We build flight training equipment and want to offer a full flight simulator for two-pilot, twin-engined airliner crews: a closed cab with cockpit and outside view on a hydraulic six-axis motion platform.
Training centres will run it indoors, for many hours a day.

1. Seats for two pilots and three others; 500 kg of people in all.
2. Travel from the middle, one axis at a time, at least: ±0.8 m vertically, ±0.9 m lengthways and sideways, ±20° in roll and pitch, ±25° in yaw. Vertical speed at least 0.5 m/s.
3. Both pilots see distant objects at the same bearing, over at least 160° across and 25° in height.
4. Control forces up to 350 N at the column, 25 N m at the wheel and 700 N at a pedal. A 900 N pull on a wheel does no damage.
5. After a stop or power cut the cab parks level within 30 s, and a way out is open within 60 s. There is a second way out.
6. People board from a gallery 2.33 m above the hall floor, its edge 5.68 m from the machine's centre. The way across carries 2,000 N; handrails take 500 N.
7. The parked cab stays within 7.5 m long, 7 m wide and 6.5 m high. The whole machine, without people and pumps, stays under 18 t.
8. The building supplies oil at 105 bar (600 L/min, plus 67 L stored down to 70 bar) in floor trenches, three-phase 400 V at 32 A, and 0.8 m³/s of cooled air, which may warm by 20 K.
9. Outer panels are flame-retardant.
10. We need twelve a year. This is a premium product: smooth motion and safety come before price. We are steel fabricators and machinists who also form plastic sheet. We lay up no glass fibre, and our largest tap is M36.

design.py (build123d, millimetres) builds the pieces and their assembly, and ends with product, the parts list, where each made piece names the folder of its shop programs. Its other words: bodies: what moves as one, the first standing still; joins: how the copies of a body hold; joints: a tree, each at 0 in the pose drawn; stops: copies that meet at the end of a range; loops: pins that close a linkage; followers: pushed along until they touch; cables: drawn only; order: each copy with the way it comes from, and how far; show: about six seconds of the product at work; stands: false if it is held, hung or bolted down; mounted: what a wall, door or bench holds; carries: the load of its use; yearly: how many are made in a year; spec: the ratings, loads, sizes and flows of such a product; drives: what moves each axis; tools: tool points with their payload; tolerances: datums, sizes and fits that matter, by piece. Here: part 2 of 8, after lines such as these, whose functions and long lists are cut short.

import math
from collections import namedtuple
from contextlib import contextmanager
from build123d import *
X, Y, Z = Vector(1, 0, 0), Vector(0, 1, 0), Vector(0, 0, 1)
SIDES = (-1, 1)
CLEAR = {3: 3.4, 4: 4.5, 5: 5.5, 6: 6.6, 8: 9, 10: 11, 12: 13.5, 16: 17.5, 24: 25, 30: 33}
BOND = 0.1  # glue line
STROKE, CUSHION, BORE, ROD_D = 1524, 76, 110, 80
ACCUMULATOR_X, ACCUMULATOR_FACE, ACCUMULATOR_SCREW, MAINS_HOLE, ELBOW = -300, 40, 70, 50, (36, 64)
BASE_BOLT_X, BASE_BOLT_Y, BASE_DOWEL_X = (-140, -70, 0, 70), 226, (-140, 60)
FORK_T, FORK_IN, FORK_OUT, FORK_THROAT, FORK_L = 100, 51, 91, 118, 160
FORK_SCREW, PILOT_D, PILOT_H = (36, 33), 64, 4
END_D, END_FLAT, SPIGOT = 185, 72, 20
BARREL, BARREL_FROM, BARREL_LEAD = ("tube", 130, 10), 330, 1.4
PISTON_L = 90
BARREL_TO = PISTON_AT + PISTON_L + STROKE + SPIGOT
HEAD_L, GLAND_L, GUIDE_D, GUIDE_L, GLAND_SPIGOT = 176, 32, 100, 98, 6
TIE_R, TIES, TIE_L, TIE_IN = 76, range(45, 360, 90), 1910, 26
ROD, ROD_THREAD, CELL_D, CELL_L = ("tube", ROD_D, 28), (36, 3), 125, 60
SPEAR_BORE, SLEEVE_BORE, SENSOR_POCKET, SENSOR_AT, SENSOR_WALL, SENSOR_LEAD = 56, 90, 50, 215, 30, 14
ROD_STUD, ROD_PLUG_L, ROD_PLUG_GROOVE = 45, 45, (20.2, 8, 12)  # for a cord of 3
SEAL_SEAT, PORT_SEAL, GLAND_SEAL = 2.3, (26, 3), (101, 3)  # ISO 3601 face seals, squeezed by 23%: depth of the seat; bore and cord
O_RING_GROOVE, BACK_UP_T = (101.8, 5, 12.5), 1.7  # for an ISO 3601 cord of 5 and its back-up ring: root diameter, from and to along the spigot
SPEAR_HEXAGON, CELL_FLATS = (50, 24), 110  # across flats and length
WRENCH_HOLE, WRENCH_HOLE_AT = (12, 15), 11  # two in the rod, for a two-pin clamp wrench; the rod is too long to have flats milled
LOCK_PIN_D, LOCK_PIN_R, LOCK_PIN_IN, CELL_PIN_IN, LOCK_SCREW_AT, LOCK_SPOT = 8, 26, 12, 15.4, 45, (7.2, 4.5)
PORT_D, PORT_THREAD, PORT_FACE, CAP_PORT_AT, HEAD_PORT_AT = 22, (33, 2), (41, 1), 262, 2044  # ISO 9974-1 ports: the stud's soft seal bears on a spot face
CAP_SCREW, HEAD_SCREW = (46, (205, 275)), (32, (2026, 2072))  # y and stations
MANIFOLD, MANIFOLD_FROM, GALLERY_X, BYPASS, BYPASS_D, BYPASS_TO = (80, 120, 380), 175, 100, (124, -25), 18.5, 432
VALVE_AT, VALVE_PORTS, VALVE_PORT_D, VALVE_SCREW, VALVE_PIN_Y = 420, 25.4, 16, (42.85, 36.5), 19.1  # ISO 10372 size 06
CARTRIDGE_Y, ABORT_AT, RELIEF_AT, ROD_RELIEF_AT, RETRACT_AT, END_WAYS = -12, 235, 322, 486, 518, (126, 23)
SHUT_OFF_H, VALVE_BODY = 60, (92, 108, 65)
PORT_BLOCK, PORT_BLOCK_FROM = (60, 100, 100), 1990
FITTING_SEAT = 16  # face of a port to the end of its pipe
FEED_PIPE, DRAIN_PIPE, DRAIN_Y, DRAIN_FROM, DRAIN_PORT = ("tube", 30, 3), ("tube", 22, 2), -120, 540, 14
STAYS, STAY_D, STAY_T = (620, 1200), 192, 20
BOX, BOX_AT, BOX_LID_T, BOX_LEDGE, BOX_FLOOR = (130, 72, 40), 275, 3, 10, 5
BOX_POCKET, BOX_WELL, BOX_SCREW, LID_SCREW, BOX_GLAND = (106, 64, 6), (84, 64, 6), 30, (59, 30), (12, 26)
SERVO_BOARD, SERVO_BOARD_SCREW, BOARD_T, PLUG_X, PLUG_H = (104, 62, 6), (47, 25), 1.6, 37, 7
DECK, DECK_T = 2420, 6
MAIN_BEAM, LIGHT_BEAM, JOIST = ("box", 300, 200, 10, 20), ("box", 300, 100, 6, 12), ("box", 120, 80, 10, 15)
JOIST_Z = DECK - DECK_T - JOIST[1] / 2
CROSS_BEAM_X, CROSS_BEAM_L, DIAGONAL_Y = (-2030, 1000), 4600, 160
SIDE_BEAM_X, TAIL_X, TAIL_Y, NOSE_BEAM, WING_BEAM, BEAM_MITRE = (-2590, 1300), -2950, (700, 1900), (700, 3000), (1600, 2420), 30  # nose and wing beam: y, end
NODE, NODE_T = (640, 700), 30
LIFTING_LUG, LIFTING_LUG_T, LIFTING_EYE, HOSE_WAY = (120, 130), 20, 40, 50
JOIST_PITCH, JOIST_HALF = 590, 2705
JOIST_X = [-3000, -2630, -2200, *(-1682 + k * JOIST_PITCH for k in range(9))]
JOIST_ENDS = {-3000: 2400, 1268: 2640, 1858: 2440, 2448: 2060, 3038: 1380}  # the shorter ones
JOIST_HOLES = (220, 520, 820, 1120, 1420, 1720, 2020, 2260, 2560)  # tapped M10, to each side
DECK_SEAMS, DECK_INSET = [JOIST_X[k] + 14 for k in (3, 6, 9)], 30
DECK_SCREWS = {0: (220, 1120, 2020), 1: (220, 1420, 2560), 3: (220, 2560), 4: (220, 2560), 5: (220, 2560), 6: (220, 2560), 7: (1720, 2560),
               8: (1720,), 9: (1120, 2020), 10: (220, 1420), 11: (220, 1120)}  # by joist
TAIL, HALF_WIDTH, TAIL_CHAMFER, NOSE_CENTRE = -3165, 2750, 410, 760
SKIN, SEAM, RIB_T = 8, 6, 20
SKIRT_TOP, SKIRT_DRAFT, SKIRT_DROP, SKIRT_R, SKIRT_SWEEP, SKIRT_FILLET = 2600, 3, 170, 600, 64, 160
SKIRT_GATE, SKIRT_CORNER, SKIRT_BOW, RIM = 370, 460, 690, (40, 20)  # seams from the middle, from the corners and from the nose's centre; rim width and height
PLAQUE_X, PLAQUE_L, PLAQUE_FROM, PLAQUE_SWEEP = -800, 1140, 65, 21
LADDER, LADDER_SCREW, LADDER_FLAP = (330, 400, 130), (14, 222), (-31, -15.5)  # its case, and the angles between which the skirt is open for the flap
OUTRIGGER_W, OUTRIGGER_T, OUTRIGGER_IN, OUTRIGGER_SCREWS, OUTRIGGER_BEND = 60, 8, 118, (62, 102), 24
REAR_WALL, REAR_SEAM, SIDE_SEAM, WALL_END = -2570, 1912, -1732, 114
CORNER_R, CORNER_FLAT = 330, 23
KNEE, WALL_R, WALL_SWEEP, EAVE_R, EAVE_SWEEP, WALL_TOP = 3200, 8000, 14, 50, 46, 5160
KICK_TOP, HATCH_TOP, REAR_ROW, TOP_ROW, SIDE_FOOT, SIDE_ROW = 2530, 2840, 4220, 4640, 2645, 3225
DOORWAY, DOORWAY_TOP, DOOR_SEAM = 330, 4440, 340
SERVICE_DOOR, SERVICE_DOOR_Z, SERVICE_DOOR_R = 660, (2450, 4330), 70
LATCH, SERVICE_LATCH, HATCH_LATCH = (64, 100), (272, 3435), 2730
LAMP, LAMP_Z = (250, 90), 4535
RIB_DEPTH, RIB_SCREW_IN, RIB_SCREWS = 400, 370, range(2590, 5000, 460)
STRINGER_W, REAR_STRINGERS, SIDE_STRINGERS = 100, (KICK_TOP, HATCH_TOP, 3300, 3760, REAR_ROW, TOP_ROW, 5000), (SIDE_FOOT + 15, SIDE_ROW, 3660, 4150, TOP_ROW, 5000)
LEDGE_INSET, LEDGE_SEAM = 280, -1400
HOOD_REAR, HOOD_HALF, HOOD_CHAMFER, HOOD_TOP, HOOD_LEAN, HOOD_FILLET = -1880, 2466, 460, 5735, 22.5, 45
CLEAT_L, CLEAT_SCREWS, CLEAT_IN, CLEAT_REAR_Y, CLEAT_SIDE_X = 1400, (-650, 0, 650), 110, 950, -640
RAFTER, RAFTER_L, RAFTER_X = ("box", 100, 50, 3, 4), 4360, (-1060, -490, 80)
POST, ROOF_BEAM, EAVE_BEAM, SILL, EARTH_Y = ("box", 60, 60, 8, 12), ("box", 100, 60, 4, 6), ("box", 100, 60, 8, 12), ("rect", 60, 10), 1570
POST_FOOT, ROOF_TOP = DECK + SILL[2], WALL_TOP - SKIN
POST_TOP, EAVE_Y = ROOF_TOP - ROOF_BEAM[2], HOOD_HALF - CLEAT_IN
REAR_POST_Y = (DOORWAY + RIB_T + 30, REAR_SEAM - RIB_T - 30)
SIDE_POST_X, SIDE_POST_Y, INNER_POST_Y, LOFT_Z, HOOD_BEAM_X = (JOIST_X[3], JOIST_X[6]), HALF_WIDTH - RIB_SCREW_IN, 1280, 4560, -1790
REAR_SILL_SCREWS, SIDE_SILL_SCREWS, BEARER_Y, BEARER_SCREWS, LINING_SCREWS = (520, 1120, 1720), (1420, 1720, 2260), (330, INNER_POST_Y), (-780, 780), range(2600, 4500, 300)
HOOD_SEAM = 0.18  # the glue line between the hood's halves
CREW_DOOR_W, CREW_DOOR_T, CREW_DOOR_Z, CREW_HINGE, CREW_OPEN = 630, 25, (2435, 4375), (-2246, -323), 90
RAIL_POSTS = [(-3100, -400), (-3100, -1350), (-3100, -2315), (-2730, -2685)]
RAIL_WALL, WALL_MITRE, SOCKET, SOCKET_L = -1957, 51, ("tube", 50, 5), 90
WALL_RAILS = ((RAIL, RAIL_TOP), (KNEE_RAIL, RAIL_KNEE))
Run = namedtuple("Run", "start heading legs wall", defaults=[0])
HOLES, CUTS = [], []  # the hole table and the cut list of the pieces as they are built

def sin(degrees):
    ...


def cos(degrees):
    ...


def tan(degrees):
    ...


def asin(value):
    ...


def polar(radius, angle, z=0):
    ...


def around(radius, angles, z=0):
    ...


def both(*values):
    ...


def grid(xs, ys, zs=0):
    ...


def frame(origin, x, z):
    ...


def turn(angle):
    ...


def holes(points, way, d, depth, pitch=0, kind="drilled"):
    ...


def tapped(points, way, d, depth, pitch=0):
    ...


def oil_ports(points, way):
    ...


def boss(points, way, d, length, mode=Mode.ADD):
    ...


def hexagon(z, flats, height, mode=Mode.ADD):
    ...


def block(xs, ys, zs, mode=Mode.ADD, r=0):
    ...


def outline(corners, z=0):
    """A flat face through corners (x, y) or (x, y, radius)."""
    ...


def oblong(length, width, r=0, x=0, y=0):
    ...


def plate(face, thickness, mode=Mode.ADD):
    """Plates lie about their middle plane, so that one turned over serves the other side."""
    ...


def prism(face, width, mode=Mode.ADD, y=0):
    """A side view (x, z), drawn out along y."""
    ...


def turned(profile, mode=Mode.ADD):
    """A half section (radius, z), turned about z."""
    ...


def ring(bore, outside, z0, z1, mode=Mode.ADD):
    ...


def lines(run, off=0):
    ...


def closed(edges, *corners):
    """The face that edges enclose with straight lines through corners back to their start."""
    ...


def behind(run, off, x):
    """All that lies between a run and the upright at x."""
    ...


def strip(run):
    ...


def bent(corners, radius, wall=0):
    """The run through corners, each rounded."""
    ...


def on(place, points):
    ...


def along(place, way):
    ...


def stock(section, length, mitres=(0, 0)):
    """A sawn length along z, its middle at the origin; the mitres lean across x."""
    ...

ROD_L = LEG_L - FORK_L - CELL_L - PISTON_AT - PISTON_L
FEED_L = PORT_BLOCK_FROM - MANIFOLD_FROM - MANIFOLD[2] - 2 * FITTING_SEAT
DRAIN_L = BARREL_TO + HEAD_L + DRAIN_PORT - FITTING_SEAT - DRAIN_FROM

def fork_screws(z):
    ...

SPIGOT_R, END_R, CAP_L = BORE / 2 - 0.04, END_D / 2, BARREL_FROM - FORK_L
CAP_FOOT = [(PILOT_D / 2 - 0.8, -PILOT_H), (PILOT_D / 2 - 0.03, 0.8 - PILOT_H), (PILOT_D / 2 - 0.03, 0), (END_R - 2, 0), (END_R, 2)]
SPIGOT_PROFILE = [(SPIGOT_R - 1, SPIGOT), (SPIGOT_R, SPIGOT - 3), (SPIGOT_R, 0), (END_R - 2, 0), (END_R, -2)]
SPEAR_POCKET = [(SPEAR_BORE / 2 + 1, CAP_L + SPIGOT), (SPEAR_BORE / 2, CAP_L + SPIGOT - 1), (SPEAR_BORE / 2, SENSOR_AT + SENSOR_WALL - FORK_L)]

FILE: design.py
def make_cap():
    with BuildPart() as part:
        turned([(0, -PILOT_H), *CAP_FOOT, *((r, CAP_L + z) for r, z in SPIGOT_PROFILE[::-1]), *SPEAR_POCKET, (0, SPEAR_POCKET[-1][1])])
        ring(O_RING_GROOVE[0], BORE, CAP_L + O_RING_GROOVE[1], CAP_L + O_RING_GROOVE[2], Mode.SUBTRACT)
        block((END_FLAT, END_D), both(END_D), (0, CAP_L), Mode.SUBTRACT)
        holes([Z * -PILOT_H], Z, SENSOR_POCKET, SENSOR_AT - FORK_L + PILOT_H, kind="bored")
        tapped([Z * (SENSOR_AT - FORK_L)], Z, 18, SENSOR_WALL, 1.5)
        holes([(0, END_R, SENSOR_LEAD)], -Y, 10, END_R - 20)  # for the sensor's cable
        tapped([(0, END_R, SENSOR_LEAD)], -Y, 12, 14, 1.5)
        holes([(END_FLAT, 0, CAP_PORT_AT - FORK_L)], -X, PORT_D, END_FLAT - 20)
        tapped(fork_screws(0), Z, 12, 24)
        tapped(around(TIE_R, TIES, CAP_L), -Z, 16, TIE_IN + 7)
        tapped(grid(END_FLAT, both(CAP_SCREW[0]), [s - FORK_L for s in CAP_SCREW[1]]), -X, 10, 25)
    return part.part


HEAD_SEAL_SEAT = [(GUIDE_D / 2 + 4, HEAD_L), (GUIDE_D / 2 + 4, HEAD_L - SEAL_SEAT)]
HEAD_BORE = [(GUIDE_D / 2 + 0.5, HEAD_L - SEAL_SEAT), (GUIDE_D / 2, HEAD_L - SEAL_SEAT - 0.5), (GUIDE_D / 2, HEAD_L - GLAND_SPIGOT - GUIDE_L), (SLEEVE_BORE / 2, HEAD_L - GLAND_SPIGOT - GUIDE_L),
             (SLEEVE_BORE / 2, 1 - SPIGOT), (SLEEVE_BORE / 2 + 1, -SPIGOT)]


def make_head():
    with BuildPart() as part:
        turned([*((r, -z) for r, z in SPIGOT_PROFILE), (END_R, HEAD_L - 1), (END_R - 1, HEAD_L), *HEAD_SEAL_SEAT, *HEAD_BORE])
        ring(O_RING_GROOVE[0], BORE, -O_RING_GROOVE[2], -O_RING_GROOVE[1], Mode.SUBTRACT)
        block((END_FLAT, END_D), both(END_D), (0, HEAD_L), Mode.SUBTRACT)
        holes(around(TIE_R, TIES, HEAD_L), -Z, 16.5, HEAD_L)
        holes([(END_FLAT, 0, HEAD_PORT_AT - BARREL_TO)], -X, 20, END_FLAT - 40)
        tapped(grid(END_FLAT, both(HEAD_SCREW[0]), [s - BARREL_TO for s in HEAD_SCREW[1]]), -X, 10, 20)
    return part.part


GLAND_PROFILE = [(GUIDE_D / 2 - 0.8, -GLAND_SPIGOT), (GUIDE_D / 2 - 0.03, 0.8 - GLAND_SPIGOT), (GUIDE_D / 2 - 0.03, 0), (END_R - 1, 0), (END_R, 1), (END_R, GLAND_L - 1), (END_R - 1, GLAND_L)]
GLAND_BORE, SEAL_D, LEAK_GROOVE, SEAL_GROOVE, WIPER_SEAT = 81, 90, (-GLAND_SPIGOT, 14), (17, 24), (27, GLAND_L)
DRAIN_FACE = END_R - 2


def make_gland():
    with BuildPart() as part:
        turned([(GLAND_BORE / 2, -GLAND_SPIGOT), *GLAND_PROFILE, (GLAND_BORE / 2, GLAND_L)])
        for groove in (LEAK_GROOVE, SEAL_GROOVE, WIPER_SEAT):
            ring(ROD_D, SEAL_D, *groove, Mode.SUBTRACT)
        holes(around(TIE_R, TIES, GLAND_L), -Z, 16.5, GLAND_L)
        holes([(0, -END_R, DRAIN_PORT)], Y, 22, END_R - DRAIN_FACE, kind="faced")
        tapped([(0, -DRAIN_FACE, DRAIN_PORT)], Y, 16, 17, 1.5)
        holes([(0, -DRAIN_FACE, DRAIN_PORT - 4)], Y, 6, 50)
    return part.part


GUIDE_PROFILE = [(GUIDE_D / 2 - 0.8, 0), (GUIDE_D / 2 + 0.035, 2), (GUIDE_D / 2 + 0.035, GUIDE_L)]
GUIDE_PLAY, GUIDE_CLOSURE = 0.1, 0.06  # on the diameter: the play as fitted, and what the press fit takes from the loose bore
GUIDE_R = (ROD_D + GUIDE_PLAY + GUIDE_CLOSURE) / 2
GUIDE_BORE = [(ROD_D / 2 + 1, 0), (GUIDE_R + 0.04, 2), (GUIDE_R, GUIDE_L / 2), (GUIDE_R, GUIDE_L)]  # the cone centres the rod on its oil film
GUIDE_GROOVES = (58, 70, 82)


def make_rod_guide():
    with BuildPart() as part:
        turned(GUIDE_PROFILE + GUIDE_BORE[::-1])
        for z in GUIDE_GROOVES:
            ring(ROD_D, ROD_D + 3, z, z + 3, Mode.SUBTRACT)
    return part.part


LAND_R, SLEEVE_R, SLEEVE_LAND = BORE / 2 - 0.04, SLEEVE_BORE / 2 - 0.1, 40
PISTON_PROFILE = [(LAND_R - 1, 0), (LAND_R - 0.05, 2), (LAND_R, 30), (LAND_R, PISTON_L - 30), (LAND_R - 0.05, PISTON_L - 2), (LAND_R - 1, PISTON_L),
                  (SLEEVE_R, PISTON_L), (SLEEVE_R, PISTON_L + SLEEVE_LAND), (SLEEVE_R - 0.2, PISTON_L + CUSHION - 2), (SLEEVE_R - 1, PISTON_L + CUSHION)]
PISTON_BORE = [(ROD_D / 2 + 1, PISTON_L + CUSHION), (ROD_D / 2 + 0.02, PISTON_L + CUSHION - 2), (ROD_D / 2 + 0.02, PISTON_L)]
PISTON_HOLE, PISTON_GROOVES, SOCKET_RELIEF = 40, (33, 43.5, 54), (82, PISTON_L, PISTON_L + 3)
PILOT_BORE = [(PISTON_HOLE / 2 + 1, 0), (PISTON_HOLE / 2, 1), (PISTON_HOLE / 2, PISTON_L)]


def make_piston():
    """Sealless, with two conical lands and the rod side's cushion sleeve, which brakes a runaway from 0.8 m/s to 0.1 or 0.2 with 410 bar at most."""
    with BuildPart() as part:
        turned([*PISTON_PROFILE, *PISTON_BORE, *PILOT_BORE[::-1]])
        ring(ROD_D - 1, *SOCKET_RELIEF, Mode.SUBTRACT)
        for z in PISTON_GROOVES:
            ring(BORE - 3, BORE, z, z + 3, Mode.SUBTRACT)
        holes([(LOCK_PIN_R, 0, PISTON_L)], -Z, LOCK_PIN_D + 0.1, LOCK_PIN_IN + 1)
        tapped([(-BORE / 2 - 1, 0, LOCK_SCREW_AT)], X, 10, (BORE - PISTON_HOLE) / 2 + 2)
    return part.part


SPEAR_L, SPEAR_HOLE, MAGNET = PISTON_L + ROD_STUD, 14, (13.5, 33, 8)
SPEAR_NOSE = [(SPEAR_BORE / 2 - 3, -CUSHION), (SPEAR_BORE / 2 - 1, 2 - CUSHION), (SPEAR_BORE / 2 - 0.15, -40), (SPEAR_BORE / 2 - 0.15, 0)]
SPEAR_RELIEF, SPEAR_PILOT_R = (31.6, PISTON_L - 10, PISTON_L - 2), PISTON_HOLE / 2 - 0.02
SPEAR_SHANK = [(SPEAR_PILOT_R, 0), (SPEAR_PILOT_R, 72), (ROD_THREAD[0] / 2, 76), (ROD_THREAD[0] / 2, SPEAR_L - 2), (ROD_THREAD[0] / 2 - 2, SPEAR_L)]
HOLDER_D, HOLDER_L, HOLDER_BORE = 43, 20, 11.5
HOLDER_SEAT = [(HOLDER_D / 2 + 0.5, -CUSHION), (HOLDER_D / 2, 0.5 - CUSHION), (HOLDER_D / 2, HOLDER_L - CUSHION)]
HOLDER_PROFILE = [(HOLDER_D / 2 + 0.03, 0), (HOLDER_D / 2 + 0.03, HOLDER_L - 2), (HOLDER_D / 2 - 1, HOLDER_L)]


def spear_hexagon():
    return outline(around(SPEAR_HEXAGON[0] / 2 / cos(30), range(0, 360, 60)))


def make_spear():
    """The cap side's cushion plunger, which also bolts the piston to the rod."""
    with BuildPart() as part:
        turned([(SPEAR_HOLE / 2, HOLDER_L - CUSHION), *HOLDER_SEAT[::-1], *SPEAR_NOSE, *SPEAR_SHANK, (SPEAR_HOLE / 2, SPEAR_L)])
        ring(SPEAR_RELIEF[0], 40, *SPEAR_RELIEF[1:], Mode.SUBTRACT)
        extrude(Pos(0, 0, -CUSHION) * (oblong(BORE, BORE) - spear_hexagon()), SPEAR_HEXAGON[1], dir=Z, mode=Mode.SUBTRACT)
        holes([(-PISTON_HOLE / 2, 0, LOCK_SCREW_AT)], X, *LOCK_SPOT)  # for the lock screw's dog; drilled through the piston once the spear is tight
    return part.part


def make_magnet_holder():
    """Keeps the position magnet 5 mm or more from the steel, and carries the sensor's rod clear of it"""
    with BuildPart() as part:
        turned([(HOLDER_BORE / 2, 0), *HOLDER_PROFILE, (HOLDER_BORE / 2, HOLDER_L)])
        holes([Z * 0], Z, MAGNET[1], MAGNET[2], kind="bored")
    return part.part


def make_barrel():
    """Cut from honed cylinder tube, its ends ground square to the bore; the chamfers lead the O-rings in."""
    with BuildPart() as part:
        stock(BARREL, BARREL_TO - BARREL_FROM)
        chamfer(part.edges().filter_by(GeomType.CIRCLE).group_by(SortBy.RADIUS)[0], BARREL_LEAD)
    return part.part


ROD_PLUG_D = 25
ROD_PLUG_PROFILE = [(ROD_PLUG_D / 2 - 1, 0), (ROD_PLUG_D / 2 - 0.05, 2), (ROD_PLUG_D / 2 - 0.05, ROD_PLUG_L)]


def make_rod():
    """Its outer end is at -z."""
    with BuildPart() as part:
        stock(ROD, ROD_L)
        holes([Z * -ROD_L / 2], Z, ROD_PLUG_D, ROD_STUD + ROD_PLUG_L + 10, kind="reamed")
        for end in SIDES:
            tapped([Z * end * ROD_L / 2], Z * -end, ROD_THREAD[0], 55, ROD_THREAD[1])
        for side in SIDES:
            holes([(0, side * ROD_D / 2, WRENCH_HOLE_AT - ROD_L / 2)], Y * -side, *WRENCH_HOLE)
        holes([(LOCK_PIN_R, 0, ROD_L / 2)], -Z, LOCK_PIN_D, LOCK_PIN_IN + 2, kind="reamed")
        holes([(LOCK_PIN_R, 0, -ROD_L / 2)], Z, LOCK_PIN_D + 0.1, CELL_PIN_IN)  # drilled through the load cell once that is tight
    return part.part


def make_rod_plug():
    """Shuts the oil in the hollow rod; it bears on the load cell's stud, and is drawn out by its thread."""
    with BuildPart() as part:
        turned([(0, 0), *ROD_PLUG_PROFILE, (0, ROD_PLUG_L)])
        ring(ROD_PLUG_GROOVE[0], ROD_PLUG_D, *ROD_PLUG_GROOVE[1:], Mode.SUBTRACT)
        tapped([Z * ROD_PLUG_L], -Z, 8, 16)
    return part.part


def make_tie_rod():
    with BuildPart() as part:
        boss([Z * 0], -Z, 16, TIE_L)
    return part.part


def make_o_ring(bore, cord):
    with BuildPart() as part:
        Torus((bore + cord) / 2, cord / 2)
    return part.part


def make_back_up_ring():
    with BuildPart() as part:
        ring(O_RING_GROOVE[0], BORE, *both(BACK_UP_T / 2))
    return part.part


def make_lock_screw():
    """It stands on its dog point."""
    with BuildPart() as part:
        turned([(0, 0), (3.5, 0), (3.5, 5), (5, 6), (5, 30), (0, 30)])
        hexagon(24, 5, 6, Mode.SUBTRACT)
    return part.part


def make_rod_seal():
    with BuildPart() as part:
        turned([(ROD_D / 2 - 0.4, 0), (42.5, 2), (SEAL_D / 2 + 0.4, 0), (SEAL_D / 2, 6.3), (ROD_D / 2, 6.3)])
    return part.part


def make_wiper():
    with BuildPart() as part:
        turned([(41.5, 0), (SEAL_D / 2 - 0.6, 0), (SEAL_D / 2, 0.6), (SEAL_D / 2, 5), (42, 5), (ROD_D / 2, 8), (ROD_D / 2, 6)])
    return part.part


def make_ring_magnet():
    with BuildPart() as part:
        ring(MAGNET[0], MAGNET[1] - 0.2, 0, MAGNET[2])
    return part.part


def make_position_sensor():
    with BuildPart() as part:
        hexagon(-28, 32, 28)
        boss([Z * 0], Z, 18, 24)
        boss([Z * 24], Z, 10, STROKE + 106)
    return part.part


def make_load_cell():
    with BuildPart() as part:
        turned([(0, -PILOT_H), *CAP_FOOT[:3], (CELL_D / 2, 0), (CELL_D / 2, CELL_L - 18), (ROD_D / 2 + 4, CELL_L), (0, CELL_L)])
        boss([Z * CELL_L], Z, ROD_THREAD[0], ROD_STUD)
        block(both(CELL_FLATS / 2), both(CELL_D), (-PILOT_H, CELL_L + ROD_STUD), Mode.INTERSECT)
        holes([(LOCK_PIN_R, 0, CELL_L)], -Z, LOCK_PIN_D + 0.1, CELL_L + PILOT_H)  # for the lock pin, which the fork shuts in
        boss([(0, CELL_D / 2 - 2, 22)], Y, 14, 16)  # M12 socket
        tapped(fork_screws(0), Z, 12, 22)
    return part.part


def port_seal_seat(station):
    holes([(END_FLAT, 0, station)], X, PORT_SEAL[0] + 2 * PORT_SEAL[1], SEAL_SEAT, kind="faced")


def valve_screws(x):
    return grid(x, both(VALVE_SCREW[0]), [VALVE_AT + s for s in both(VALVE_SCREW[1])])


def make_manifold():
    """Drawn where it sits on the leg. Pressure enters from +y and return leaves to -y."""
    height, width, length = MANIFOLD
    top, end = END_FLAT + height, MANIFOLD_FROM + length
    cavities = grid(top, CARTRIDGE_Y, (ABORT_AT, RELIEF_AT, ROD_RELIEF_AT)) + grid(top, -CARTRIDGE_Y, RETRACT_AT)
    end_ways = grid(END_WAYS[0], both(END_WAYS[1]), end)
    with BuildPart() as part:
        block((END_FLAT, top), both(width / 2), (MANIFOLD_FROM, end))
        holes([(GALLERY_X, 0, MANIFOLD_FROM)], Z, PORT_D, VALVE_AT - 14 - MANIFOLD_FROM)  # cap side
        holes([(GALLERY_X, 0, end)], -Z, PORT_D, end - VALVE_AT - 14)  # rod side
        holes([(END_FLAT, 0, CAP_PORT_AT)], X, 20, GALLERY_X - END_FLAT)
        port_seal_seat(CAP_PORT_AT)
        holes(grid(top, 0, [VALVE_AT + s for s in both(VALVE_PORTS)]), -X, VALVE_PORT_D, top - GALLERY_X)
        for side in SIDES:
            holes([(END_FLAT + height / 2, side * width / 2, VALVE_AT)], Y * -side, PORT_D, width / 2 - 14)
            oil_ports([(END_FLAT + height / 2, side * width / 2, VALVE_AT)], Y * -side)
        holes(grid(top, both(VALVE_PORTS), VALVE_AT), -X, VALVE_PORT_D, height / 2)
        holes([(top, VALVE_PIN_Y, VALVE_AT - VALVE_PORTS)], -X, 8, 6)  # for the valve's locating pin
        holes([(*BYPASS, MANIFOLD_FROM)], Z, BYPASS_D, BYPASS_TO - MANIFOLD_FROM)  # abort and relief valves to the return
        add(Solid.make_cone(BYPASS_D / 2, 0, BYPASS_D / 2 / tan(59), Plane((*BYPASS, BYPASS_TO))), mode=Mode.SUBTRACT)
        holes(end_ways, -Z, 12, end - VALVE_AT)  # the rod side's relief valve to the return, and pressure to the retract valve
        tapped([(GALLERY_X, 0, MANIFOLD_FROM)], Z, 27, 18, 2)
        oil_ports([(GALLERY_X, 0, end)], -Z)
        tapped([(*BYPASS, MANIFOLD_FROM)], Z, 20, 17, 1.5)
        tapped(end_ways, -Z, 14, 17, 1.5)
        holes(cavities, -X, 20.5, 36, kind="faced")
        holes(cavities, -X, 12, top - GALLERY_X + 12)
        tapped(cavities, -X, 22, 19, 1.5)
        holes(grid(top, both(CAP_SCREW[0]), CAP_SCREW[1]), -X, CLEAR[10], height)
        tapped(valve_screws(top), -X, 10, 20)
        tapped(grid(END_FLAT + height / 2, width / 2, [BOX_AT + s for s in both(BOX_SCREW)]), -Y, 5, 11)
    return part.part


def make_port_block():
    """Drawn where it sits on the leg."""
    height, width, length = PORT_BLOCK
    with BuildPart() as part:
        block((END_FLAT, END_FLAT + height), both(width / 2), (PORT_BLOCK_FROM, PORT_BLOCK_FROM + length))
        holes([(GALLERY_X, 0, PORT_BLOCK_FROM)], Z, PORT_D, HEAD_PORT_AT + 12 - PORT_BLOCK_FROM)
        holes([(END_FLAT, 0, HEAD_PORT_AT)], X, 20, GALLERY_X - END_FLAT)
        port_seal_seat(HEAD_PORT_AT)
        oil_ports([(GALLERY_X, 0, PORT_BLOCK_FROM)], Z)
        holes(grid(END_FLAT + height, both(HEAD_SCREW[0]), HEAD_SCREW[1]), -X, CLEAR[10], height)
    return part.part


def make_feed_pipe():
    with BuildPart() as part:
        stock(FEED_PIPE, FEED_L)
    return part.part


def make_drain_pipe():
    with BuildPart() as part:
        stock(DRAIN_PIPE, DRAIN_L)
    return part.part


def make_pipe_stay():
    """Steadies the tie rods and both pipes on the barrel."""
    with BuildPart() as part:
        with BuildSketch():
            Circle(STAY_D / 2)
            with Locations((0, DRAIN_Y / 2)):
                SlotCenterToCenter(-DRAIN_Y, 48, rotation=90)
            with Locations((GALLERY_X - 15, 0)):
                RectangleRounded(56, 60, 6)
            Circle(BARREL[1] / 2 + 0.2, mode=Mode.SUBTRACT)
            for angle in TIES[:2]:
                SlotCenterToCenter(2 * TIE_R, 16.6, rotation=angle, mode=Mode.SUBTRACT)
            with Locations((GALLERY_X + 20, 0)):
                SlotCenterToCenter(40, FEED_PIPE[1] + 0.4, mode=Mode.SUBTRACT)
        extrude(amount=STAY_T / 2, both=True)
        holes([(0, DRAIN_Y, STAY_T / 2)], -Z, DRAIN_PIPE[1] + 0.5, STAY_T)
        tapped([X * -STAY_D / 2], X, 8, 33)
    return part.part


def port_stud():
    """ISO 9974-2: the collar under the hexagon holds the seal."""
    boss([Z * 0], -Z, PORT_THREAD[0], 17)
    boss([Z * 0], -Z, 40, PORT_FACE[1])
    hexagon(0, 41, 12)


def make_pipe_union():
    with BuildPart() as part:
        port_stud()
        boss([Z * 12], Z, 38, 6)
        hexagon(18, 46, 22)
        boss([Z * FITTING_SEAT], Z, FEED_PIPE[1], 30, Mode.SUBTRACT)
        boss([Z * -17], Z, PORT_D, 40, Mode.SUBTRACT)
    return part.part


def make_hose_elbow():
    with BuildPart() as part:
        port_stud()
        block(both(19), both(19), (12, 56), r=4)
        boss([Z * ELBOW[0]], X, 36, ELBOW[1])
        boss([Z * -17], Z, PORT_D, 64, Mode.SUBTRACT)
        boss([Z * ELBOW[0]], X, 20, ELBOW[1], Mode.SUBTRACT)
    return part.part


def make_drain_elbow():
    reach = -DRAIN_Y - DRAIN_FACE
    with BuildPart() as part:
        boss([Z * 0], -Z, 16, 12)
        boss([Z * 0], Z, 21, reach - 14)
        block((-14, 34), both(15), (reach - 15, reach + 15), r=3)
        boss([(FITTING_SEAT, 0, reach)], X, DRAIN_PIPE[1], 20, Mode.SUBTRACT)
        boss([Z * -12], Z, 10, reach + 18, Mode.SUBTRACT)
        boss([Z * reach], X, 9, 20, Mode.SUBTRACT)
    return part.part


def make_plug(d):
    with BuildPart() as part:
        boss([Z * 0], -Z, d, 11)
        boss([Z * 0], Z, d + 5, 4)
        hexagon(-4, d / 2, 8, Mode.SUBTRACT)
    return part.part


def make_servo_valve():
    """Spool housing, end caps, torque motor cover and socket; x lies along the leg."""
    with BuildPart() as part:
        block(both(VALVE_BODY[0] / 2), both(VALVE_BODY[1] / 2), (0, VALVE_BODY[2]), r=2)
        boss([(0, -80, 34)], Y, 52, 160)
        block(both(27), both(30), (60, 118), r=8)
        boss([(0, 30, 92)], Y, 22, 24)
        boss([(VALVE_PORTS, VALVE_PIN_Y, 0)], -Z, 6, 4)
        holes(grid(both(VALVE_SCREW[1]), both(VALVE_SCREW[0])), Z, CLEAR[10], VALVE_BODY[2])
    return part.part


def make_shut_off_valve():
    """A sandwich plate under the servo valve, drawn open. Without current its sprung spool parts that valve from both sides of the cylinder"""
    with BuildPart() as part:
        block(both(VALVE_BODY[0] / 2), both(VALVE_BODY[1] / 2), (0, SHUT_OFF_H), r=2)
        boss([(0, -75, SHUT_OFF_H / 2)], Y, 48, 150)
        boss([(0, -75, SHUT_OFF_H / 2)], -Y, 32, 35)
        boss([(VALVE_PORTS, VALVE_PIN_Y, 0)], -Z, 6, 4)
        holes([(VALVE_PORTS, VALVE_PIN_Y, SHUT_OFF_H)], -Z, 8, 6)
        holes(around(VALVE_PORTS, range(0, 360, 90)), Z, VALVE_PORT_D, SHUT_OFF_H)
        holes(grid(both(VALVE_SCREW[1]), both(VALVE_SCREW[0])), Z, CLEAR[10], SHUT_OFF_H)
    return part.part


def cartridge():
    boss([Z * 0], -Z, 22, 14)
    boss([Z * -14], -Z, 11.9, 27)
    hexagon(0, 27, 10)


def make_solenoid_valve():
    with BuildPart() as part:
        cartridge()
        boss([Z * 10], Z, 40, 52)
        block(both(14), (-48, -15), (22, 52))
    return part.part

def make_relief_valve():
    with BuildPart() as part:
        cartridge()
        boss([Z * 10], Z, 22, 50)
        hexagon(60, 30, 22)
    return part.part


def make_junction_box():
    length, width, height = BOX
    with BuildPart() as part:
        extrude(oblong(length, width, 4), height, dir=Z)
        extrude(Pos(0, 0, BOX_LEDGE) * oblong(*BOX_POCKET), height, dir=Z, mode=Mode.SUBTRACT)
        extrude(Pos(0, 0, BOX_FLOOR) * oblong(*BOX_WELL), height, dir=Z, mode=Mode.SUBTRACT)
        holes(grid(both(BOX_SCREW), 0), Z, CLEAR[5], BOX_FLOOR)
        tapped(grid(both(SERVO_BOARD_SCREW[0]), both(SERVO_BOARD_SCREW[1])), Z, 3, BOX_LEDGE)
        tapped(grid(both(LID_SCREW[0]), both(LID_SCREW[1]), height), -Z, 4, 11)
        for end in SIDES:
            tapped(grid(end * length / 2, both(BOX_GLAND[0]), BOX_GLAND[1]), X * -end, 12, (length - BOX_POCKET[0]) / 2, 1.5)
    return part.part


def make_junction_lid():
    with BuildPart() as part:
        plate(oblong(*BOX[:2], 4), BOX_LID_T)
        holes(grid(both(LID_SCREW[0]), both(LID_SCREW[1]), BOX_LID_T / 2), -Z, CLEAR[4], BOX_LID_T)
    return part.part


def make_servo_board():
    with BuildPart() as part:
        extrude(oblong(*SERVO_BOARD), BOARD_T, dir=Z)
        holes(grid(both(SERVO_BOARD_SCREW[0]), both(SERVO_BOARD_SCREW[1])), Z, 3.2, BOARD_T)
    return part.part


# ---------------------------------------------------------------- platform frame and deck
BAY = (CROSS_BEAM_X[0] + MAIN_BEAM[2] / 2, CROSS_BEAM_X[1] - MAIN_BEAM[2] / 2)
DIAGONAL_L = (BAY[1] - BAY[0]) / cos(30)
SIDE_BEAM_L, TAIL_BEAM_L = SIDE_BEAM_X[1] - SIDE_BEAM_X[0], BAY[0] - MAIN_BEAM[2] - TAIL_X
NOSE_BEAM_L, WING_BEAM_L = (end - BAY[1] - MAIN_BEAM[2] for _, end in (NOSE_BEAM, WING_BEAM))


def make_node_plate():
    with BuildPart() as part:
        plate(oblong(*NODE, 60), NODE_T)
        tapped(grid(BASE_BOLT_X, both(BASE_BOLT_Y), NODE_T / 2), -Z, 24, NODE_T)
        holes(grid(BASE_DOWEL_X, 0, NODE_T / 2), -Z, 16, NODE_T, kind="reamed")
    return part.part


def make_cross_beam():
    with BuildPart() as part:
        stock(MAIN_BEAM, CROSS_BEAM_L)
        for side in SIDES:
            holes([Y * side * MAIN_BEAM[2] / 2], Y * -side, HOSE_WAY, MAIN_BEAM[3])
    return part.part


def make_lifting_lug():
    reach, height = LIFTING_LUG
    with BuildPart() as part:
        plate(outline([(0, -height), (reach, -height / 3, 50), (reach, height / 2, 50), (0, height / 2)]), LIFTING_LUG_T)
        holes([(reach / 2, 0, LIFTING_LUG_T / 2)], -Z, LIFTING_EYE, LIFTING_LUG_T)
    return part.part


def make_diagonal_beam():
    with BuildPart() as part:
        stock(DIAGONAL_BEAM, DIAGONAL_L, (30, 30))
    return part.part


DIAGONAL_BEAM = ("box", MAIN_BEAM[2], MAIN_BEAM[1], *MAIN_BEAM[3:])  # mitred across its width


def make_side_beam():
    with BuildPart() as part:
        stock(LIGHT_BEAM, SIDE_BEAM_L, both(BEAM_MITRE))
    return part.part


def make_tail_beam():
    with BuildPart() as part:
        stock(LIGHT_BEAM, TAIL_BEAM_L, (0, BEAM_MITRE))
    return part.part


def make_nose_beam():
    with BuildPart() as part:
        stock(LIGHT_BEAM, NOSE_BEAM_L, (0, BEAM_MITRE))
    return part.part


def make_wing_beam():
    with BuildPart() as part:
        stock(LIGHT_BEAM, WING_BEAM_L, (0, BEAM_MITRE))
    return part.part


def joist_length(number):
    return 2 * JOIST_ENDS.get(JOIST_X[number], JOIST_HALF)


def joist(number):
    """x points up and z to the left, so that y points to the nose."""
    x, half = JOIST_X[number], joist_length(number) / 2
    row = [(0, y) for y in both(*JOIST_HOLES) if abs(y) < half - 50]
    row += [(p.X - x, s * p.Y) for p in rail_foot_screws() for s in SIDES if abs(p.X - x) < JOIST[2] / 2]
    with BuildPart() as part:
        stock(JOIST, 2 * half)
        tapped([(JOIST[1] / 2, *p) for p in row], -X, 10, JOIST[3])
        if number == 0:
            tapped(grid(-JOIST[1] / 2, *map(both, LADDER_SCREW)), X, 10, JOIST[3])
    return part.part


def make_tail_joist():
    return joist(0)


def make_walkway_joist():
    return joist(1)


def make_joist():
    return joist(2)


def make_column_joist():
    return joist(8)


def make_pedal_joist():
    return joist(9)


def make_mirror_joist():
    return joist(10)


def make_nose_joist():
    return joist(11)


def plan(inset):
    """The right half of the skirt's outline, so far inside."""
    half, corner = HALF_WIDTH - inset, TAIL_CHAMFER + inset * tan(22.5)
    nose = Edge.make_three_point_arc(*(polar(half, a) + X * NOSE_CENTRE for a in (-90, -45, 0)))
    return closed([nose], (TAIL + inset, 0), (TAIL + inset, corner - HALF_WIDTH), (TAIL + corner, -half))


def deck_screws():
    return [Vector(JOIST_X[k], -y) for k, ys in DECK_SCREWS.items() for y in ys]


def deck_plate(number):
    """One of the four plates of the right side, where it lies in plan."""
    back, front = [TAIL, *DECK_SEAMS, NOSE_CENTRE + HALF_WIDTH][number:number + 2]
    with BuildPart() as part:
        plate(plan(DECK_INSET), DECK_T)
        block((back + 1, front - 1), (-HALF_WIDTH, -1), both(DECK_T), Mode.INTERSECT)
        for feature, d, points in deck_holes():
            if mine := [(p.X, p.Y, DECK_T / 2) for p in points if back < p.X < front]:
                feature(mine, -Z, d, DECK_T)
    return part.part


def make_walkway_deck():
    return deck_plate(0)


def make_cabin_deck():
    return deck_plate(1)


def make_cockpit_deck():
    return deck_plate(2)


def make_nose_deck():
    return deck_plate(3)


# ---------------------------------------------------------------- skirt; in a section, x points outward from the outline
def skirt_run(sweep=SKIRT_SWEEP, lower=0, proud=0, wall=SKIN):
    start = Vector(0, SKIRT_TOP) + polar(lower, -90 - SKIRT_DRAFT) + polar(proud, -SKIRT_DRAFT)
    return Run(start, -90 - SKIRT_DRAFT, [SKIRT_DROP - lower, (SKIRT_R + proud, -sweep)], -wall)


SKIRT = skirt_run(lower=SKIN * tan(SKIRT_DRAFT))
SKIRT_BOTTOM = round((lines(SKIRT, -SKIN)[-1] @ 1).Y)
BILGE = lines(SKIRT)[-1].arc_center
GATE_SKIRT = Run(BILGE + polar(SKIRT_R, -5), -95, [(SKIRT_R, 5 - SKIRT_DRAFT - SKIRT_SWEEP)], -SKIN)
PLAQUE = skirt_run(PLAQUE_SWEEP, PLAQUE_FROM, 6 + BOND, 6)
OUTRIGGER_KNEE = asin((BILGE.Y - (DECK - DECK_T - OUTRIGGER_BEND)) / (SKIRT_R - SKIN - BOND - OUTRIGGER_BEND))
OUTRIGGER = Run((-OUTRIGGER_IN, DECK - DECK_T), 0, [OUTRIGGER_IN + BILGE.X + (SKIRT_R - SKIN - BOND - OUTRIGGER_BEND) * cos(OUTRIGGER_KNEE),
                                                    (OUTRIGGER_BEND, -90 - OUTRIGGER_KNEE), (SKIRT_R - SKIN - BOND, -36)], -OUTRIGGER_T)
REAR_SKIRT_Y, CORNER_SKIRT_X = HALF_WIDTH - TAIL_CHAMFER - SKIRT_CORNER, TAIL + TAIL_CHAMFER + SKIRT_CORNER


def faired(face):
    """The section of a large doubly curved moulding, its lines joined to the moulder's 0.15 mm."""
    return Face(Wire.combine([e.trim(0, 1 - 0.15 / e.length) if e.geom_type == GeomType.LINE else e for e in face.outer_wire().edges()], tol=0.5)[0])


def bow(section, straight):
    """A section (radius, z) turned through the right front quarter, and drawn back from there."""
    face = (Plane.XZ * faired(section)).rotate(Axis.Z, -90)
    revolve(face, Axis.Z, 90)
    if straight:
        extrude(face, straight, dir=-X)


def bent_sheet(run, width):
    with BuildPart() as part:
        prism(strip(run), width)
    return part.part


def make_gate_skirt():
    with BuildPart() as part:
        prism(strip(GATE_SKIRT), 2 * SKIRT_GATE - SEAM)
        prism(Pos(BILGE) * sector((SKIRT_R - 2 * SKIN, SKIRT_R + SKIN), LADDER_FLAP), LADDER[1] + SEAM, Mode.SUBTRACT)
    return part.part


LADDER_AT = Pos(JOIST_X[0], 0, JOIST_Z - JOIST[1] / 2) * turn(180)


def make_escape_ladder():
    """It hangs under the gate's sill, its flap flush with the skirt; a pull on the handle lets the ladder roll out."""
    depth, width, height = LADDER
    centre = BILGE + Vector(JOIST_X[0] - TAIL, -LADDER_AT.position.Z)
    grip = centre + polar(SKIRT_R, LADDER_FLAP[1] - 4)
    with BuildPart() as part:
        block((grip.X - depth, depth), both(width / 2), (-height, 0))
        boss([(centre.X, -width, centre.Y)], Y, 2 * SKIRT_R, 2 * width, Mode.INTERSECT)
        block(both(LADDER_SCREW[0] + 14), both(LADDER_SCREW[1] + 16), (-6, 0))
        boss([(grip.X - 10, 0, grip.Y)], X, 12, 45)
        boss([(grip.X + 35, -50, grip.Y)], Y, 18, 100)
        holes(grid(*map(both, LADDER_SCREW)), -Z, CLEAR[10], 6)
    return part.part


def make_rear_skirt():
    return bent_sheet(SKIRT, REAR_SKIRT_Y - SKIRT_GATE - SEAM)


def make_short_skirt():
    return bent_sheet(SKIRT, SIDE_SEAM - CORNER_SKIRT_X - SEAM)


def make_long_skirt():
    return bent_sheet(SKIRT, WALL_END - SIDE_SEAM - SEAM)


def make_plaque():
    with BuildPart() as part:
        prism(strip(PLAQUE), PLAQUE_L)
        fillet([e for e in part.edges() if e.length < 7], 40)
    return part.part


def corner_skirt_form(inset, beyond):
    """The solid inside the corner segment, which lies in the first quadrant of its two seams."""
    reach = SKIRT_CORNER + TAIL_CHAMFER
    section = behind(skirt_run(SKIRT_SWEEP + 4, -30), -inset, -2 * reach)
    with BuildPart() as part:
        block((-beyond, 2 * reach), (-beyond, 2 * reach), (0, SKIRT_TOP + beyond / 2))
        for angle, out in ((0, reach), (90, reach), (45, (reach + SKIRT_CORNER) * cos(45))):
            extrude(turn(angle) * Pos(out, 0, 0) * (Plane.XZ * section), 2 * reach, both=True, mode=Mode.INTERSECT)
        fillet([e for e in part.edges() if abs((e @ 0).Z - (e @ 1).Z) > 50 and min(e.center().X, e.center().Y) > 0], SKIRT_FILLET - inset)
    return part.part


def make_corner_skirt():
    with BuildPart() as part:
        add(corner_skirt_form(0, 20))
        add(corner_skirt_form(SKIN, 40), mode=Mode.SUBTRACT)
        block((SEAM / 2, HALF_WIDTH), (SEAM / 2, HALF_WIDTH), (SKIRT_BOTTOM, SKIRT_TOP), Mode.INTERSECT)
    return part.part


NOSE_SKIRT = skirt_run(SKIRT_SWEEP + 4, -30)


def nose_skirt(xs, ys):
    """A part of the round nose, about its centre."""
    with BuildPart() as part:
        bow(Pos(HALF_WIDTH, 0) * strip(NOSE_SKIRT), NOSE_CENTRE)
        block(xs, ys, (SKIRT_BOTTOM, SKIRT_TOP), Mode.INTERSECT)
    return part.part


def mirrored(piece):
    HOLES[:] = [h._replace(at=h.at - Y * 2 * h.at.Y, way=h.way - Y * 2 * h.way.Y) for h in HOLES]
    with BuildPart() as part:
        mirror(piece, Plane.XZ)
    return part.part


def make_right_shoulder_skirt():
    return nose_skirt((WALL_END - NOSE_CENTRE + SEAM / 2, SKIRT_BOW - SEAM / 2), (-2 * HALF_WIDTH, 0))


def make_left_shoulder_skirt():
    return mirrored(make_right_shoulder_skirt())


def make_bow_skirt():
    return nose_skirt((SKIRT_BOW + SEAM / 2, 2 * HALF_WIDTH), (-2 * HALF_WIDTH, -SKIRT_BOW - SEAM / 2))


def make_stem_skirt():
    with BuildPart() as part:
        revolve((Plane.XZ * faired(Pos(HALF_WIDTH, 0) * strip(NOSE_SKIRT))).rotate(Axis.Z, -25), Axis.Z, 50)
        block((0, 2 * HALF_WIDTH), both(SKIRT_BOW - SEAM / 2), (SKIRT_BOTTOM, SKIRT_TOP), Mode.INTERSECT)
    return part.part


def skirt_rim(xs, ys):
    with BuildPart() as part:
        plate(plan(0), RIM[1])
        plate(plan(RIM[0]), RIM[1], Mode.SUBTRACT)
        block(xs, ys, both(RIM[1]), Mode.INTERSECT)
    return part.part


def make_walkway_rim():
    return skirt_rim((2 * TAIL, SIDE_SEAM - SEAM / 2), (-2 * HALF_WIDTH, -SKIRT_GATE - SEAM / 2))


def make_side_rim():
    return skirt_rim((SIDE_SEAM + SEAM / 2, NOSE_CENTRE + SKIRT_BOW - SEAM / 2), (-2 * HALF_WIDTH, -SEAM))


def make_nose_rim():
    return skirt_rim((NOSE_CENTRE + SKIRT_BOW + SEAM / 2, 2 * HALF_WIDTH), (-2 * HALF_WIDTH, -SEAM / 2))


def make_outrigger():
    with BuildPart() as part:
        prism(strip(OUTRIGGER), OUTRIGGER_W)
        tapped(grid([-x for x in OUTRIGGER_SCREWS], 0, DECK - DECK_T), -Z, 8, OUTRIGGER_T)
    return part.part


def outrigger_places():
    """On the right side, by the segment that they carry."""
    rear = lambda y: Pos(TAIL, -y) * turn(180)
    side = lambda x: Pos(x, -HALF_WIDTH) * turn(-90)
    nose = lambda angle: Pos(NOSE_CENTRE, 0) * turn(-angle) * Pos(HALF_WIDTH, 0)
    return {"gate": [rear(250)], "rear": [rear(480), rear(1740)], "corner": [rear(2080), side(-2430)], "short": [side(-2100), side(-1830)],
            "long": [side(-1500), side(-100)], "shoulder": [side(300), nose(82)], "bow": [nose(71), nose(45), nose(19)], "stem": [nose(10)]}


# ---------------------------------------------------------------- walls; x points outward from the foot of the wall
def wall_lean(z):
    return asin(max(z - KNEE, 0) / WALL_R)


def wall_place(z):
    """The wall's face at a height: z out of it, y up along it."""
    lean = wall_lean(z)
    return frame((WALL_R * (cos(lean) - 1), 0, z), Y, (cos(lean), 0, sin(lean)))


def wall_run(low, high=None):
    """From one seam to the next, or on over the eave."""
    low += SEAM / 2
    top = high - SEAM / 2 if high else WALL_TOP
    legs = [min(top, KNEE) - low] if low < KNEE else []
    legs += [(WALL_R, (wall_lean(top) if high else WALL_SWEEP) - wall_lean(low))] if top > KNEE else []
    return Run((wall_place(low).position.X, low), 90 + wall_lean(low), legs + ([] if high else [(EAVE_R, EAVE_SWEEP)]), SKIN)


WALL, KICK_PANEL, HATCH_PANEL = wall_run(DECK), wall_run(DECK, KICK_TOP), wall_run(KICK_TOP, HATCH_TOP)
REAR_PANEL, UPPER_PANEL, TOP_PANEL, SIDE_PANEL = wall_run(HATCH_TOP, REAR_ROW), wall_run(REAR_ROW, TOP_ROW), wall_run(TOP_ROW), wall_run(SIDE_ROW, TOP_ROW)
LOW_PANEL = Run((0, SIDE_FOOT), 90, [SIDE_ROW - SEAM / 2 - SIDE_FOOT], SKIN)
SERVICE_LEAF = wall_run(*SERVICE_DOOR_Z)
REAR_W, UPPER_W, WIDE_W, SIDE_W = REAR_SEAM - SEAM / 2 - DOORWAY, REAR_SEAM - DOOR_SEAM - SEAM, REAR_SEAM + DOOR_SEAM - SEAM, WALL_END - SIDE_SEAM - SEAM / 2
CORNER_CENTRES = (Vector(REAR_WALL + CORNER_R, -REAR_SEAM - CORNER_FLAT), Vector(SIDE_SEAM - CORNER_FLAT, CORNER_R - HALF_WIDTH))
FACET = (CORNER_CENTRES[1] - CORNER_CENTRES[0]).length
CORNER_AT = Pos((CORNER_CENTRES[0] + CORNER_CENTRES[1]) / 2) * turn(-135) * Pos(CORNER_R, 0)


def window(place, face):
    extrude(place * face, 2 * SKIN + 20, both=True, mode=Mode.SUBTRACT)


def make_kick_panel():
    return bent_sheet(KICK_PANEL, REAR_W)


def make_hatch_panel():
    with BuildPart() as part:
        prism(strip(HATCH_PANEL), REAR_W)
        window(wall_place(HATCH_LATCH), oblong(LATCH[1] + 0.4, LATCH[0] + 0.4))
    return part.part


def make_rear_panel():
    return bent_sheet(REAR_PANEL, REAR_W)


def make_upper_panel():
    return bent_sheet(UPPER_PANEL, UPPER_W)


def make_door_head_panel():
    door = -(REAR_SEAM - DOOR_SEAM) / 2
    with BuildPart() as part:
        prism(strip(UPPER_PANEL), WIDE_W)
        window(wall_place(DOORWAY_TOP), oblong(4 * DOORWAY, 2 * DOORWAY, 40, door - DOORWAY, -DOORWAY))
        window(wall_place(LAMP_Z), oblong(LAMP[0] - 19.6, LAMP[1] - 19.6, 0, door))
    return part.part


def make_top_panel():
    return bent_sheet(TOP_PANEL, UPPER_W)


def make_wide_top_panel():
    return bent_sheet(TOP_PANEL, WIDE_W)


def make_low_side_panel():
    return bent_sheet(LOW_PANEL, SIDE_W)


def make_side_panel():
    return bent_sheet(SIDE_PANEL, SIDE_W)


def make_side_top_panel():
    return bent_sheet(TOP_PANEL, SIDE_W)


def corner_shell(section, beyond):
    """A wall section led along the facet, round both its edges and on beyond them."""
    face = Pos(0, FACET / 2, 0) * (Plane.XZ * section)
    pivot = Axis((-CORNER_R, FACET / 2, 0), Z)
    with BuildPart() as half:
        extrude(face, FACET / 2, dir=-Y)
        revolve(face, pivot, 45)
        extrude(face.rotate(pivot, 45), beyond, dir=polar(1, 135))
        mirror(about=Plane.XZ)
    return half.part


def corner_outline():
    """The trimmed edges (y, z) of the corner panel, as the router sees them."""
    points = Wire(lines(CORNER_PANEL, SKIN)).positions([k / 8 for k in range(9)])
    edge = [(round(FACET / 2 + (CORNER_R + p.X + CORNER_FLAT - 2) * sin(45), 1), round(p.Y)) for p in points]
    (y0, z0), (y1, z1) = edge[-2:]
    edge = [(edge[0][0], edge[0][1] - 20), *edge[1:-1], (round(y1 + (y1 - y0) / (z1 - z0) * 20, 1), z1 + 20)]
    return edge + [(-y, z) for y, z in edge[::-1]]


CORNER_PANEL, SKIRT_NOTCH = wall_run(DECK, TOP_ROW), (410, SIDE_FOOT)
DOOR_OPENING = [(-SERVICE_DOOR / 2 - SEAM, DECK - 50), (SERVICE_DOOR / 2 + SEAM, DECK - 50),
                *((s * (SERVICE_DOOR / 2 + SEAM), SERVICE_DOOR_Z[1] + SEAM / 2, SERVICE_DOOR_R + SEAM) for s in (1, -1))]


def make_right_corner_panel():
    with BuildPart() as part:
        add(corner_shell(faired(strip(wall_run(DECK - 20, TOP_ROW + 20))), 60))
        extrude(Plane.YZ * outline(corner_outline()), 2 * CORNER_R, both=True, mode=Mode.INTERSECT)
        block(both(2 * CORNER_R), both(FACET), (DECK + SEAM / 2, TOP_ROW - SEAM / 2), Mode.INTERSECT)
        extrude(Plane.YZ * outline(DOOR_OPENING), CORNER_R, both=True, mode=Mode.SUBTRACT)
        extrude(Plane.YZ * oblong(600, 600, 8, SKIRT_NOTCH[0] + 300, SKIRT_NOTCH[1] - 300), CORNER_R, both=True, mode=Mode.SUBTRACT)
        for tube, z in WALL_RAILS:
            holes(on(CORNER_AT.inverse(), [(RAIL_WALL - 50, RAIL_POSTS[-1][1], z)]), along(CORNER_AT.inverse(), X), tube[1] + 2, 140, kind="notched")
    return part.part


def make_left_corner_panel():
    return mirrored(make_right_corner_panel())


def make_corner_top_panel():
    with BuildPart() as part:
        add(corner_shell(faired(strip(wall_run(TOP_ROW - 20))), CORNER_FLAT - SEAM / 2))
        block(both(2 * CORNER_R), both(FACET), (TOP_ROW + SEAM / 2, WALL_TOP - 2), Mode.INTERSECT)
    return part.part


def wall_rib(notch):
    with BuildPart() as part:
        plate(behind(WALL, SKIN + BOND, -RIB_DEPTH), RIB_T)
        block((-RIB_DEPTH, 0), (ROOF_TOP - 2, WALL_TOP + 20), both(RIB_T), Mode.SUBTRACT)
        plate(oblong(200, 200, 10, -415, POST_TOP + 95), RIB_T, Mode.SUBTRACT)
        if notch:
            plate(oblong(2 * RIM[0] + 10, 600, 10, 0, SIDE_FOOT - 305), RIB_T, Mode.SUBTRACT)
        holes(grid(-RIB_SCREW_IN, RIB_SCREWS, RIB_T / 2), -Z, CLEAR[8], RIB_T)
    return part.part


def make_rear_rib():
    return wall_rib(False)


def make_side_rib():
    with BuildPart() as part:
        add(wall_rib(True))
        holes([(p.X, p.Y, RIB_T / 2) for p in hinge_bracket_screws()], -Z, CLEAR[8], RIB_T)
        for tube, z in WALL_RAILS:
            holes([(-HALF_WIDTH - RAIL_POSTS[-1][1], z, RIB_T / 2)], -Z, tube[1] + 0.4, RIB_T)
    return part.part


def make_door_rib():
    """It is also the reveal of the crew door."""
    with BuildPart() as part:
        add(wall_rib(False))
        holes([(p.X, p.Y, RIB_T / 2) for p in reveal_screws()], -Z, 3.3, RIB_T)
    return part.part


REAR_BAY, SIDE_BAY = (DOORWAY + RIB_T, REAR_SEAM - RIB_T), (SIDE_SEAM + RIB_T, SIDE_POST_X[1] - POST[1] / 2 - RIB_T)


def stringer(span):
    with BuildPart() as part:
        plate(oblong(span[1] - span[0] - 2 * BOND, STRINGER_W), RIB_T)
    return part.part


def make_rear_stringer():
    return stringer(REAR_BAY)


def make_side_stringer():
    return stringer(SIDE_BAY)


def make_soffit():
    with BuildPart() as part:
        plate(oblong(SOFFIT_L, 2 * (DOORWAY - BOND)), RIB_T)
    return part.part


SOFFIT_L = 285


def make_transom():
    with BuildPart() as part:
        plate(oblong(DOORWAY_TOP - CREW_DOOR_Z[1] - SEAM, 2 * (DOORWAY - BOND)), RIB_T)
    return part.part


def make_door_lamp():
    with BuildPart() as part:
        block(both(LAMP[0] / 2), both(LAMP[1] / 2), (0, 5))
        block(both(LAMP[0] / 2 - 10), both(LAMP[1] / 2 - 10), (-40, 0))
    return part.part


def make_paddle_latch():
    with BuildPart() as part:
        block(both(LATCH[0] / 2 + 9), both(LATCH[1] / 2 + 9), (0, 3))
        block(both(LATCH[0] / 2), both(LATCH[1] / 2), (-24, 0))
        block(both(LATCH[0] / 2 - 5), (-LATCH[1] / 2 + 5, -5), (-18, 3), Mode.SUBTRACT)
    return part.part


# ---------------------------------------------------------------- roof
def hood_form(inset, beyond):
    """The solid inside the right half of the hood."""
    def level(z):
        back = inset / cos(HOOD_LEAN) + (z - WALL_TOP) * tan(HOOD_LEAN)
        corner = HOOD_CHAMFER + back * tan(22.5)
        return outline([(HOOD_REAR + back, beyond), (HOOD_REAR + back, corner - HOOD_HALF), (HOOD_REAR + corner, back - HOOD_HALF),
                        (WALL_END + beyond, back - HOOD_HALF), (WALL_END + beyond, beyond)], z)

    with BuildPart() as part:
        loft([level(WALL_TOP - beyond), level(HOOD_TOP - inset)], ruled=True)
        fillet([e for e in part.edges() if e.center().Z > WALL_TOP and e.center().Y < 0 and e.center().X < WALL_END], HOOD_FILLET - inset)
    return part.part


def make_right_hood():
    with BuildPart() as part:
        add(hood_form(0, 20))
        add(hood_form(SKIN, 40), mode=Mode.SUBTRACT)
        block((TAIL, WALL_END), (-HALF_WIDTH, -HOOD_SEAM / 2), (WALL_TOP + BOND, 2 * HOOD_TOP), Mode.INTERSECT)
    return part.part


def make_left_hood():
    return mirrored(make_right_hood())


CLEAT_HEEL = -(SKIN + BOND) / cos(HOOD_LEAN)
CLEAT = bent([(-CLEAT_IN - 20, 0), (CLEAT_HEEL, 0), (CLEAT_HEEL - 60 * sin(HOOD_LEAN), 60 * cos(HOOD_LEAN))], 7, 3)
CLEAT_PLACES = (Pos(HOOD_REAR, -CLEAT_REAR_Y, WALL_TOP) * turn(180), Pos(CLEAT_SIDE_X, -HOOD_HALF, WALL_TOP) * turn(-90))


def cleat_screws(number, z):
    return [(p.X, p.Y, z) for p in on(CLEAT_PLACES[number], grid(-CLEAT_IN, CLEAT_SCREWS))]


def make_hood_cleat():
    with BuildPart() as part:
        prism(strip(CLEAT), CLEAT_L)
        holes(grid(-CLEAT_IN, CLEAT_SCREWS), Z, CLEAR[8], CLEAT.wall)
    return part.part


def make_hood_rafter():
    return frame_tube(RAFTER, both(RAFTER_L / 2))


def make_rear_ledge():
    r = CORNER_R - LEDGE_INSET
    inner = ROOF_BEAM[1] / 2 - EAVE_Y
    with BuildPart() as part:
        plate(outline([(REAR_WALL + LEDGE_INSET, -1), (REAR_WALL + LEDGE_INSET, CORNER_CENTRES[0].Y - r * tan(22.5), r),
                       (CORNER_CENTRES[1].X - r * tan(22.5), LEDGE_INSET - HALF_WIDTH, r), (LEDGE_SEAM - 1, LEDGE_INSET - HALF_WIDTH), (LEDGE_SEAM - 1, inner),
                       (HOOD_BEAM_X + 50, HOOD_CHAMFER - HOOD_HALF + 40), (HOOD_BEAM_X + 50, -1)]), SKIN)
        holes(cleat_screws(0, SKIN / 2), -Z, CLEAR[8], SKIN)
    return part.part


def make_side_ledge():
    with BuildPart() as part:
        block((LEDGE_SEAM + 1, WALL_END), (LEDGE_INSET - HALF_WIDTH, ROOF_BEAM[1] / 2 - EAVE_Y), both(SKIN / 2))
        holes(cleat_screws(1, SKIN / 2), -Z, CLEAR[8], SKIN)
    return part.part


# ---------------------------------------------------------------- cabin frame
REAR_SILL_Y, SIDE_SILL_Y = (REAR_POST_Y[0] - 30, REAR_POST_Y[1] + 30), (INNER_POST_Y - 30, SIDE_POST_Y + 50)
EAVE_BEAM_X, TIE_X = (HOOD_BEAM_X + 50, SIDE_POST_X[1] + 30), (JOIST_X[2] + 50, HOOD_BEAM_X - 50)
BEARER_L = SIDE_POST_X[1] - SIDE_POST_X[0] - POST[1]


def middle(span):
    return (span[0] + span[1]) / 2


def sill(span, screws_at):
    stock(SILL, span[1] - span[0])
    holes(grid(0, SILL[2] / 2, [y - middle(span) for y in screws_at]), -Y, CLEAR[10], SILL[2])


def make_rear_sill():
    with BuildPart() as part:
        sill(REAR_SILL_Y, REAR_SILL_SCREWS)
    return part.part


def make_side_sill():
    with BuildPart() as part:
        sill(SIDE_SILL_Y, SIDE_SILL_SCREWS)
        tapped([(0, SILL[2] / 2, EARTH_Y - middle(SIDE_SILL_Y))], -Y, 6, SILL[2])
    return part.part


def frame_tube(section, span, screws_at=(), across=0, mitres=(0, 0)):
    """A hollow section with M8 threads in its +y face."""
    with BuildPart() as part:
        stock(section, span[1] - span[0], mitres)
        if screws_at:
            tapped(grid(across, section[2] / 2, [s - middle(span) for s in screws_at]), -Y, 8, section[3])
    return part.part


def make_wall_post():
    return frame_tube(POST, (POST_FOOT, POST_TOP), RIB_SCREWS)


def make_inner_post():
    return frame_tube(POST, (POST_FOOT, LOFT_Z), LINING_SCREWS)


def make_rear_roof_beam():
    return frame_tube(ROOF_BEAM, both(REAR_SILL_Y[1]))


def make_hood_beam():
    return frame_tube(EAVE_BEAM, both(EAVE_Y), both(*(p[1] for p in cleat_screws(0, 0))), HOOD_REAR + CLEAT_IN - HOOD_BEAM_X, both(45))


def make_eave_beam():
    return frame_tube(EAVE_BEAM, EAVE_BEAM_X, [p[0] for p in cleat_screws(1, 0)])


def make_roof_tie():
    return frame_tube(POST, TIE_X)
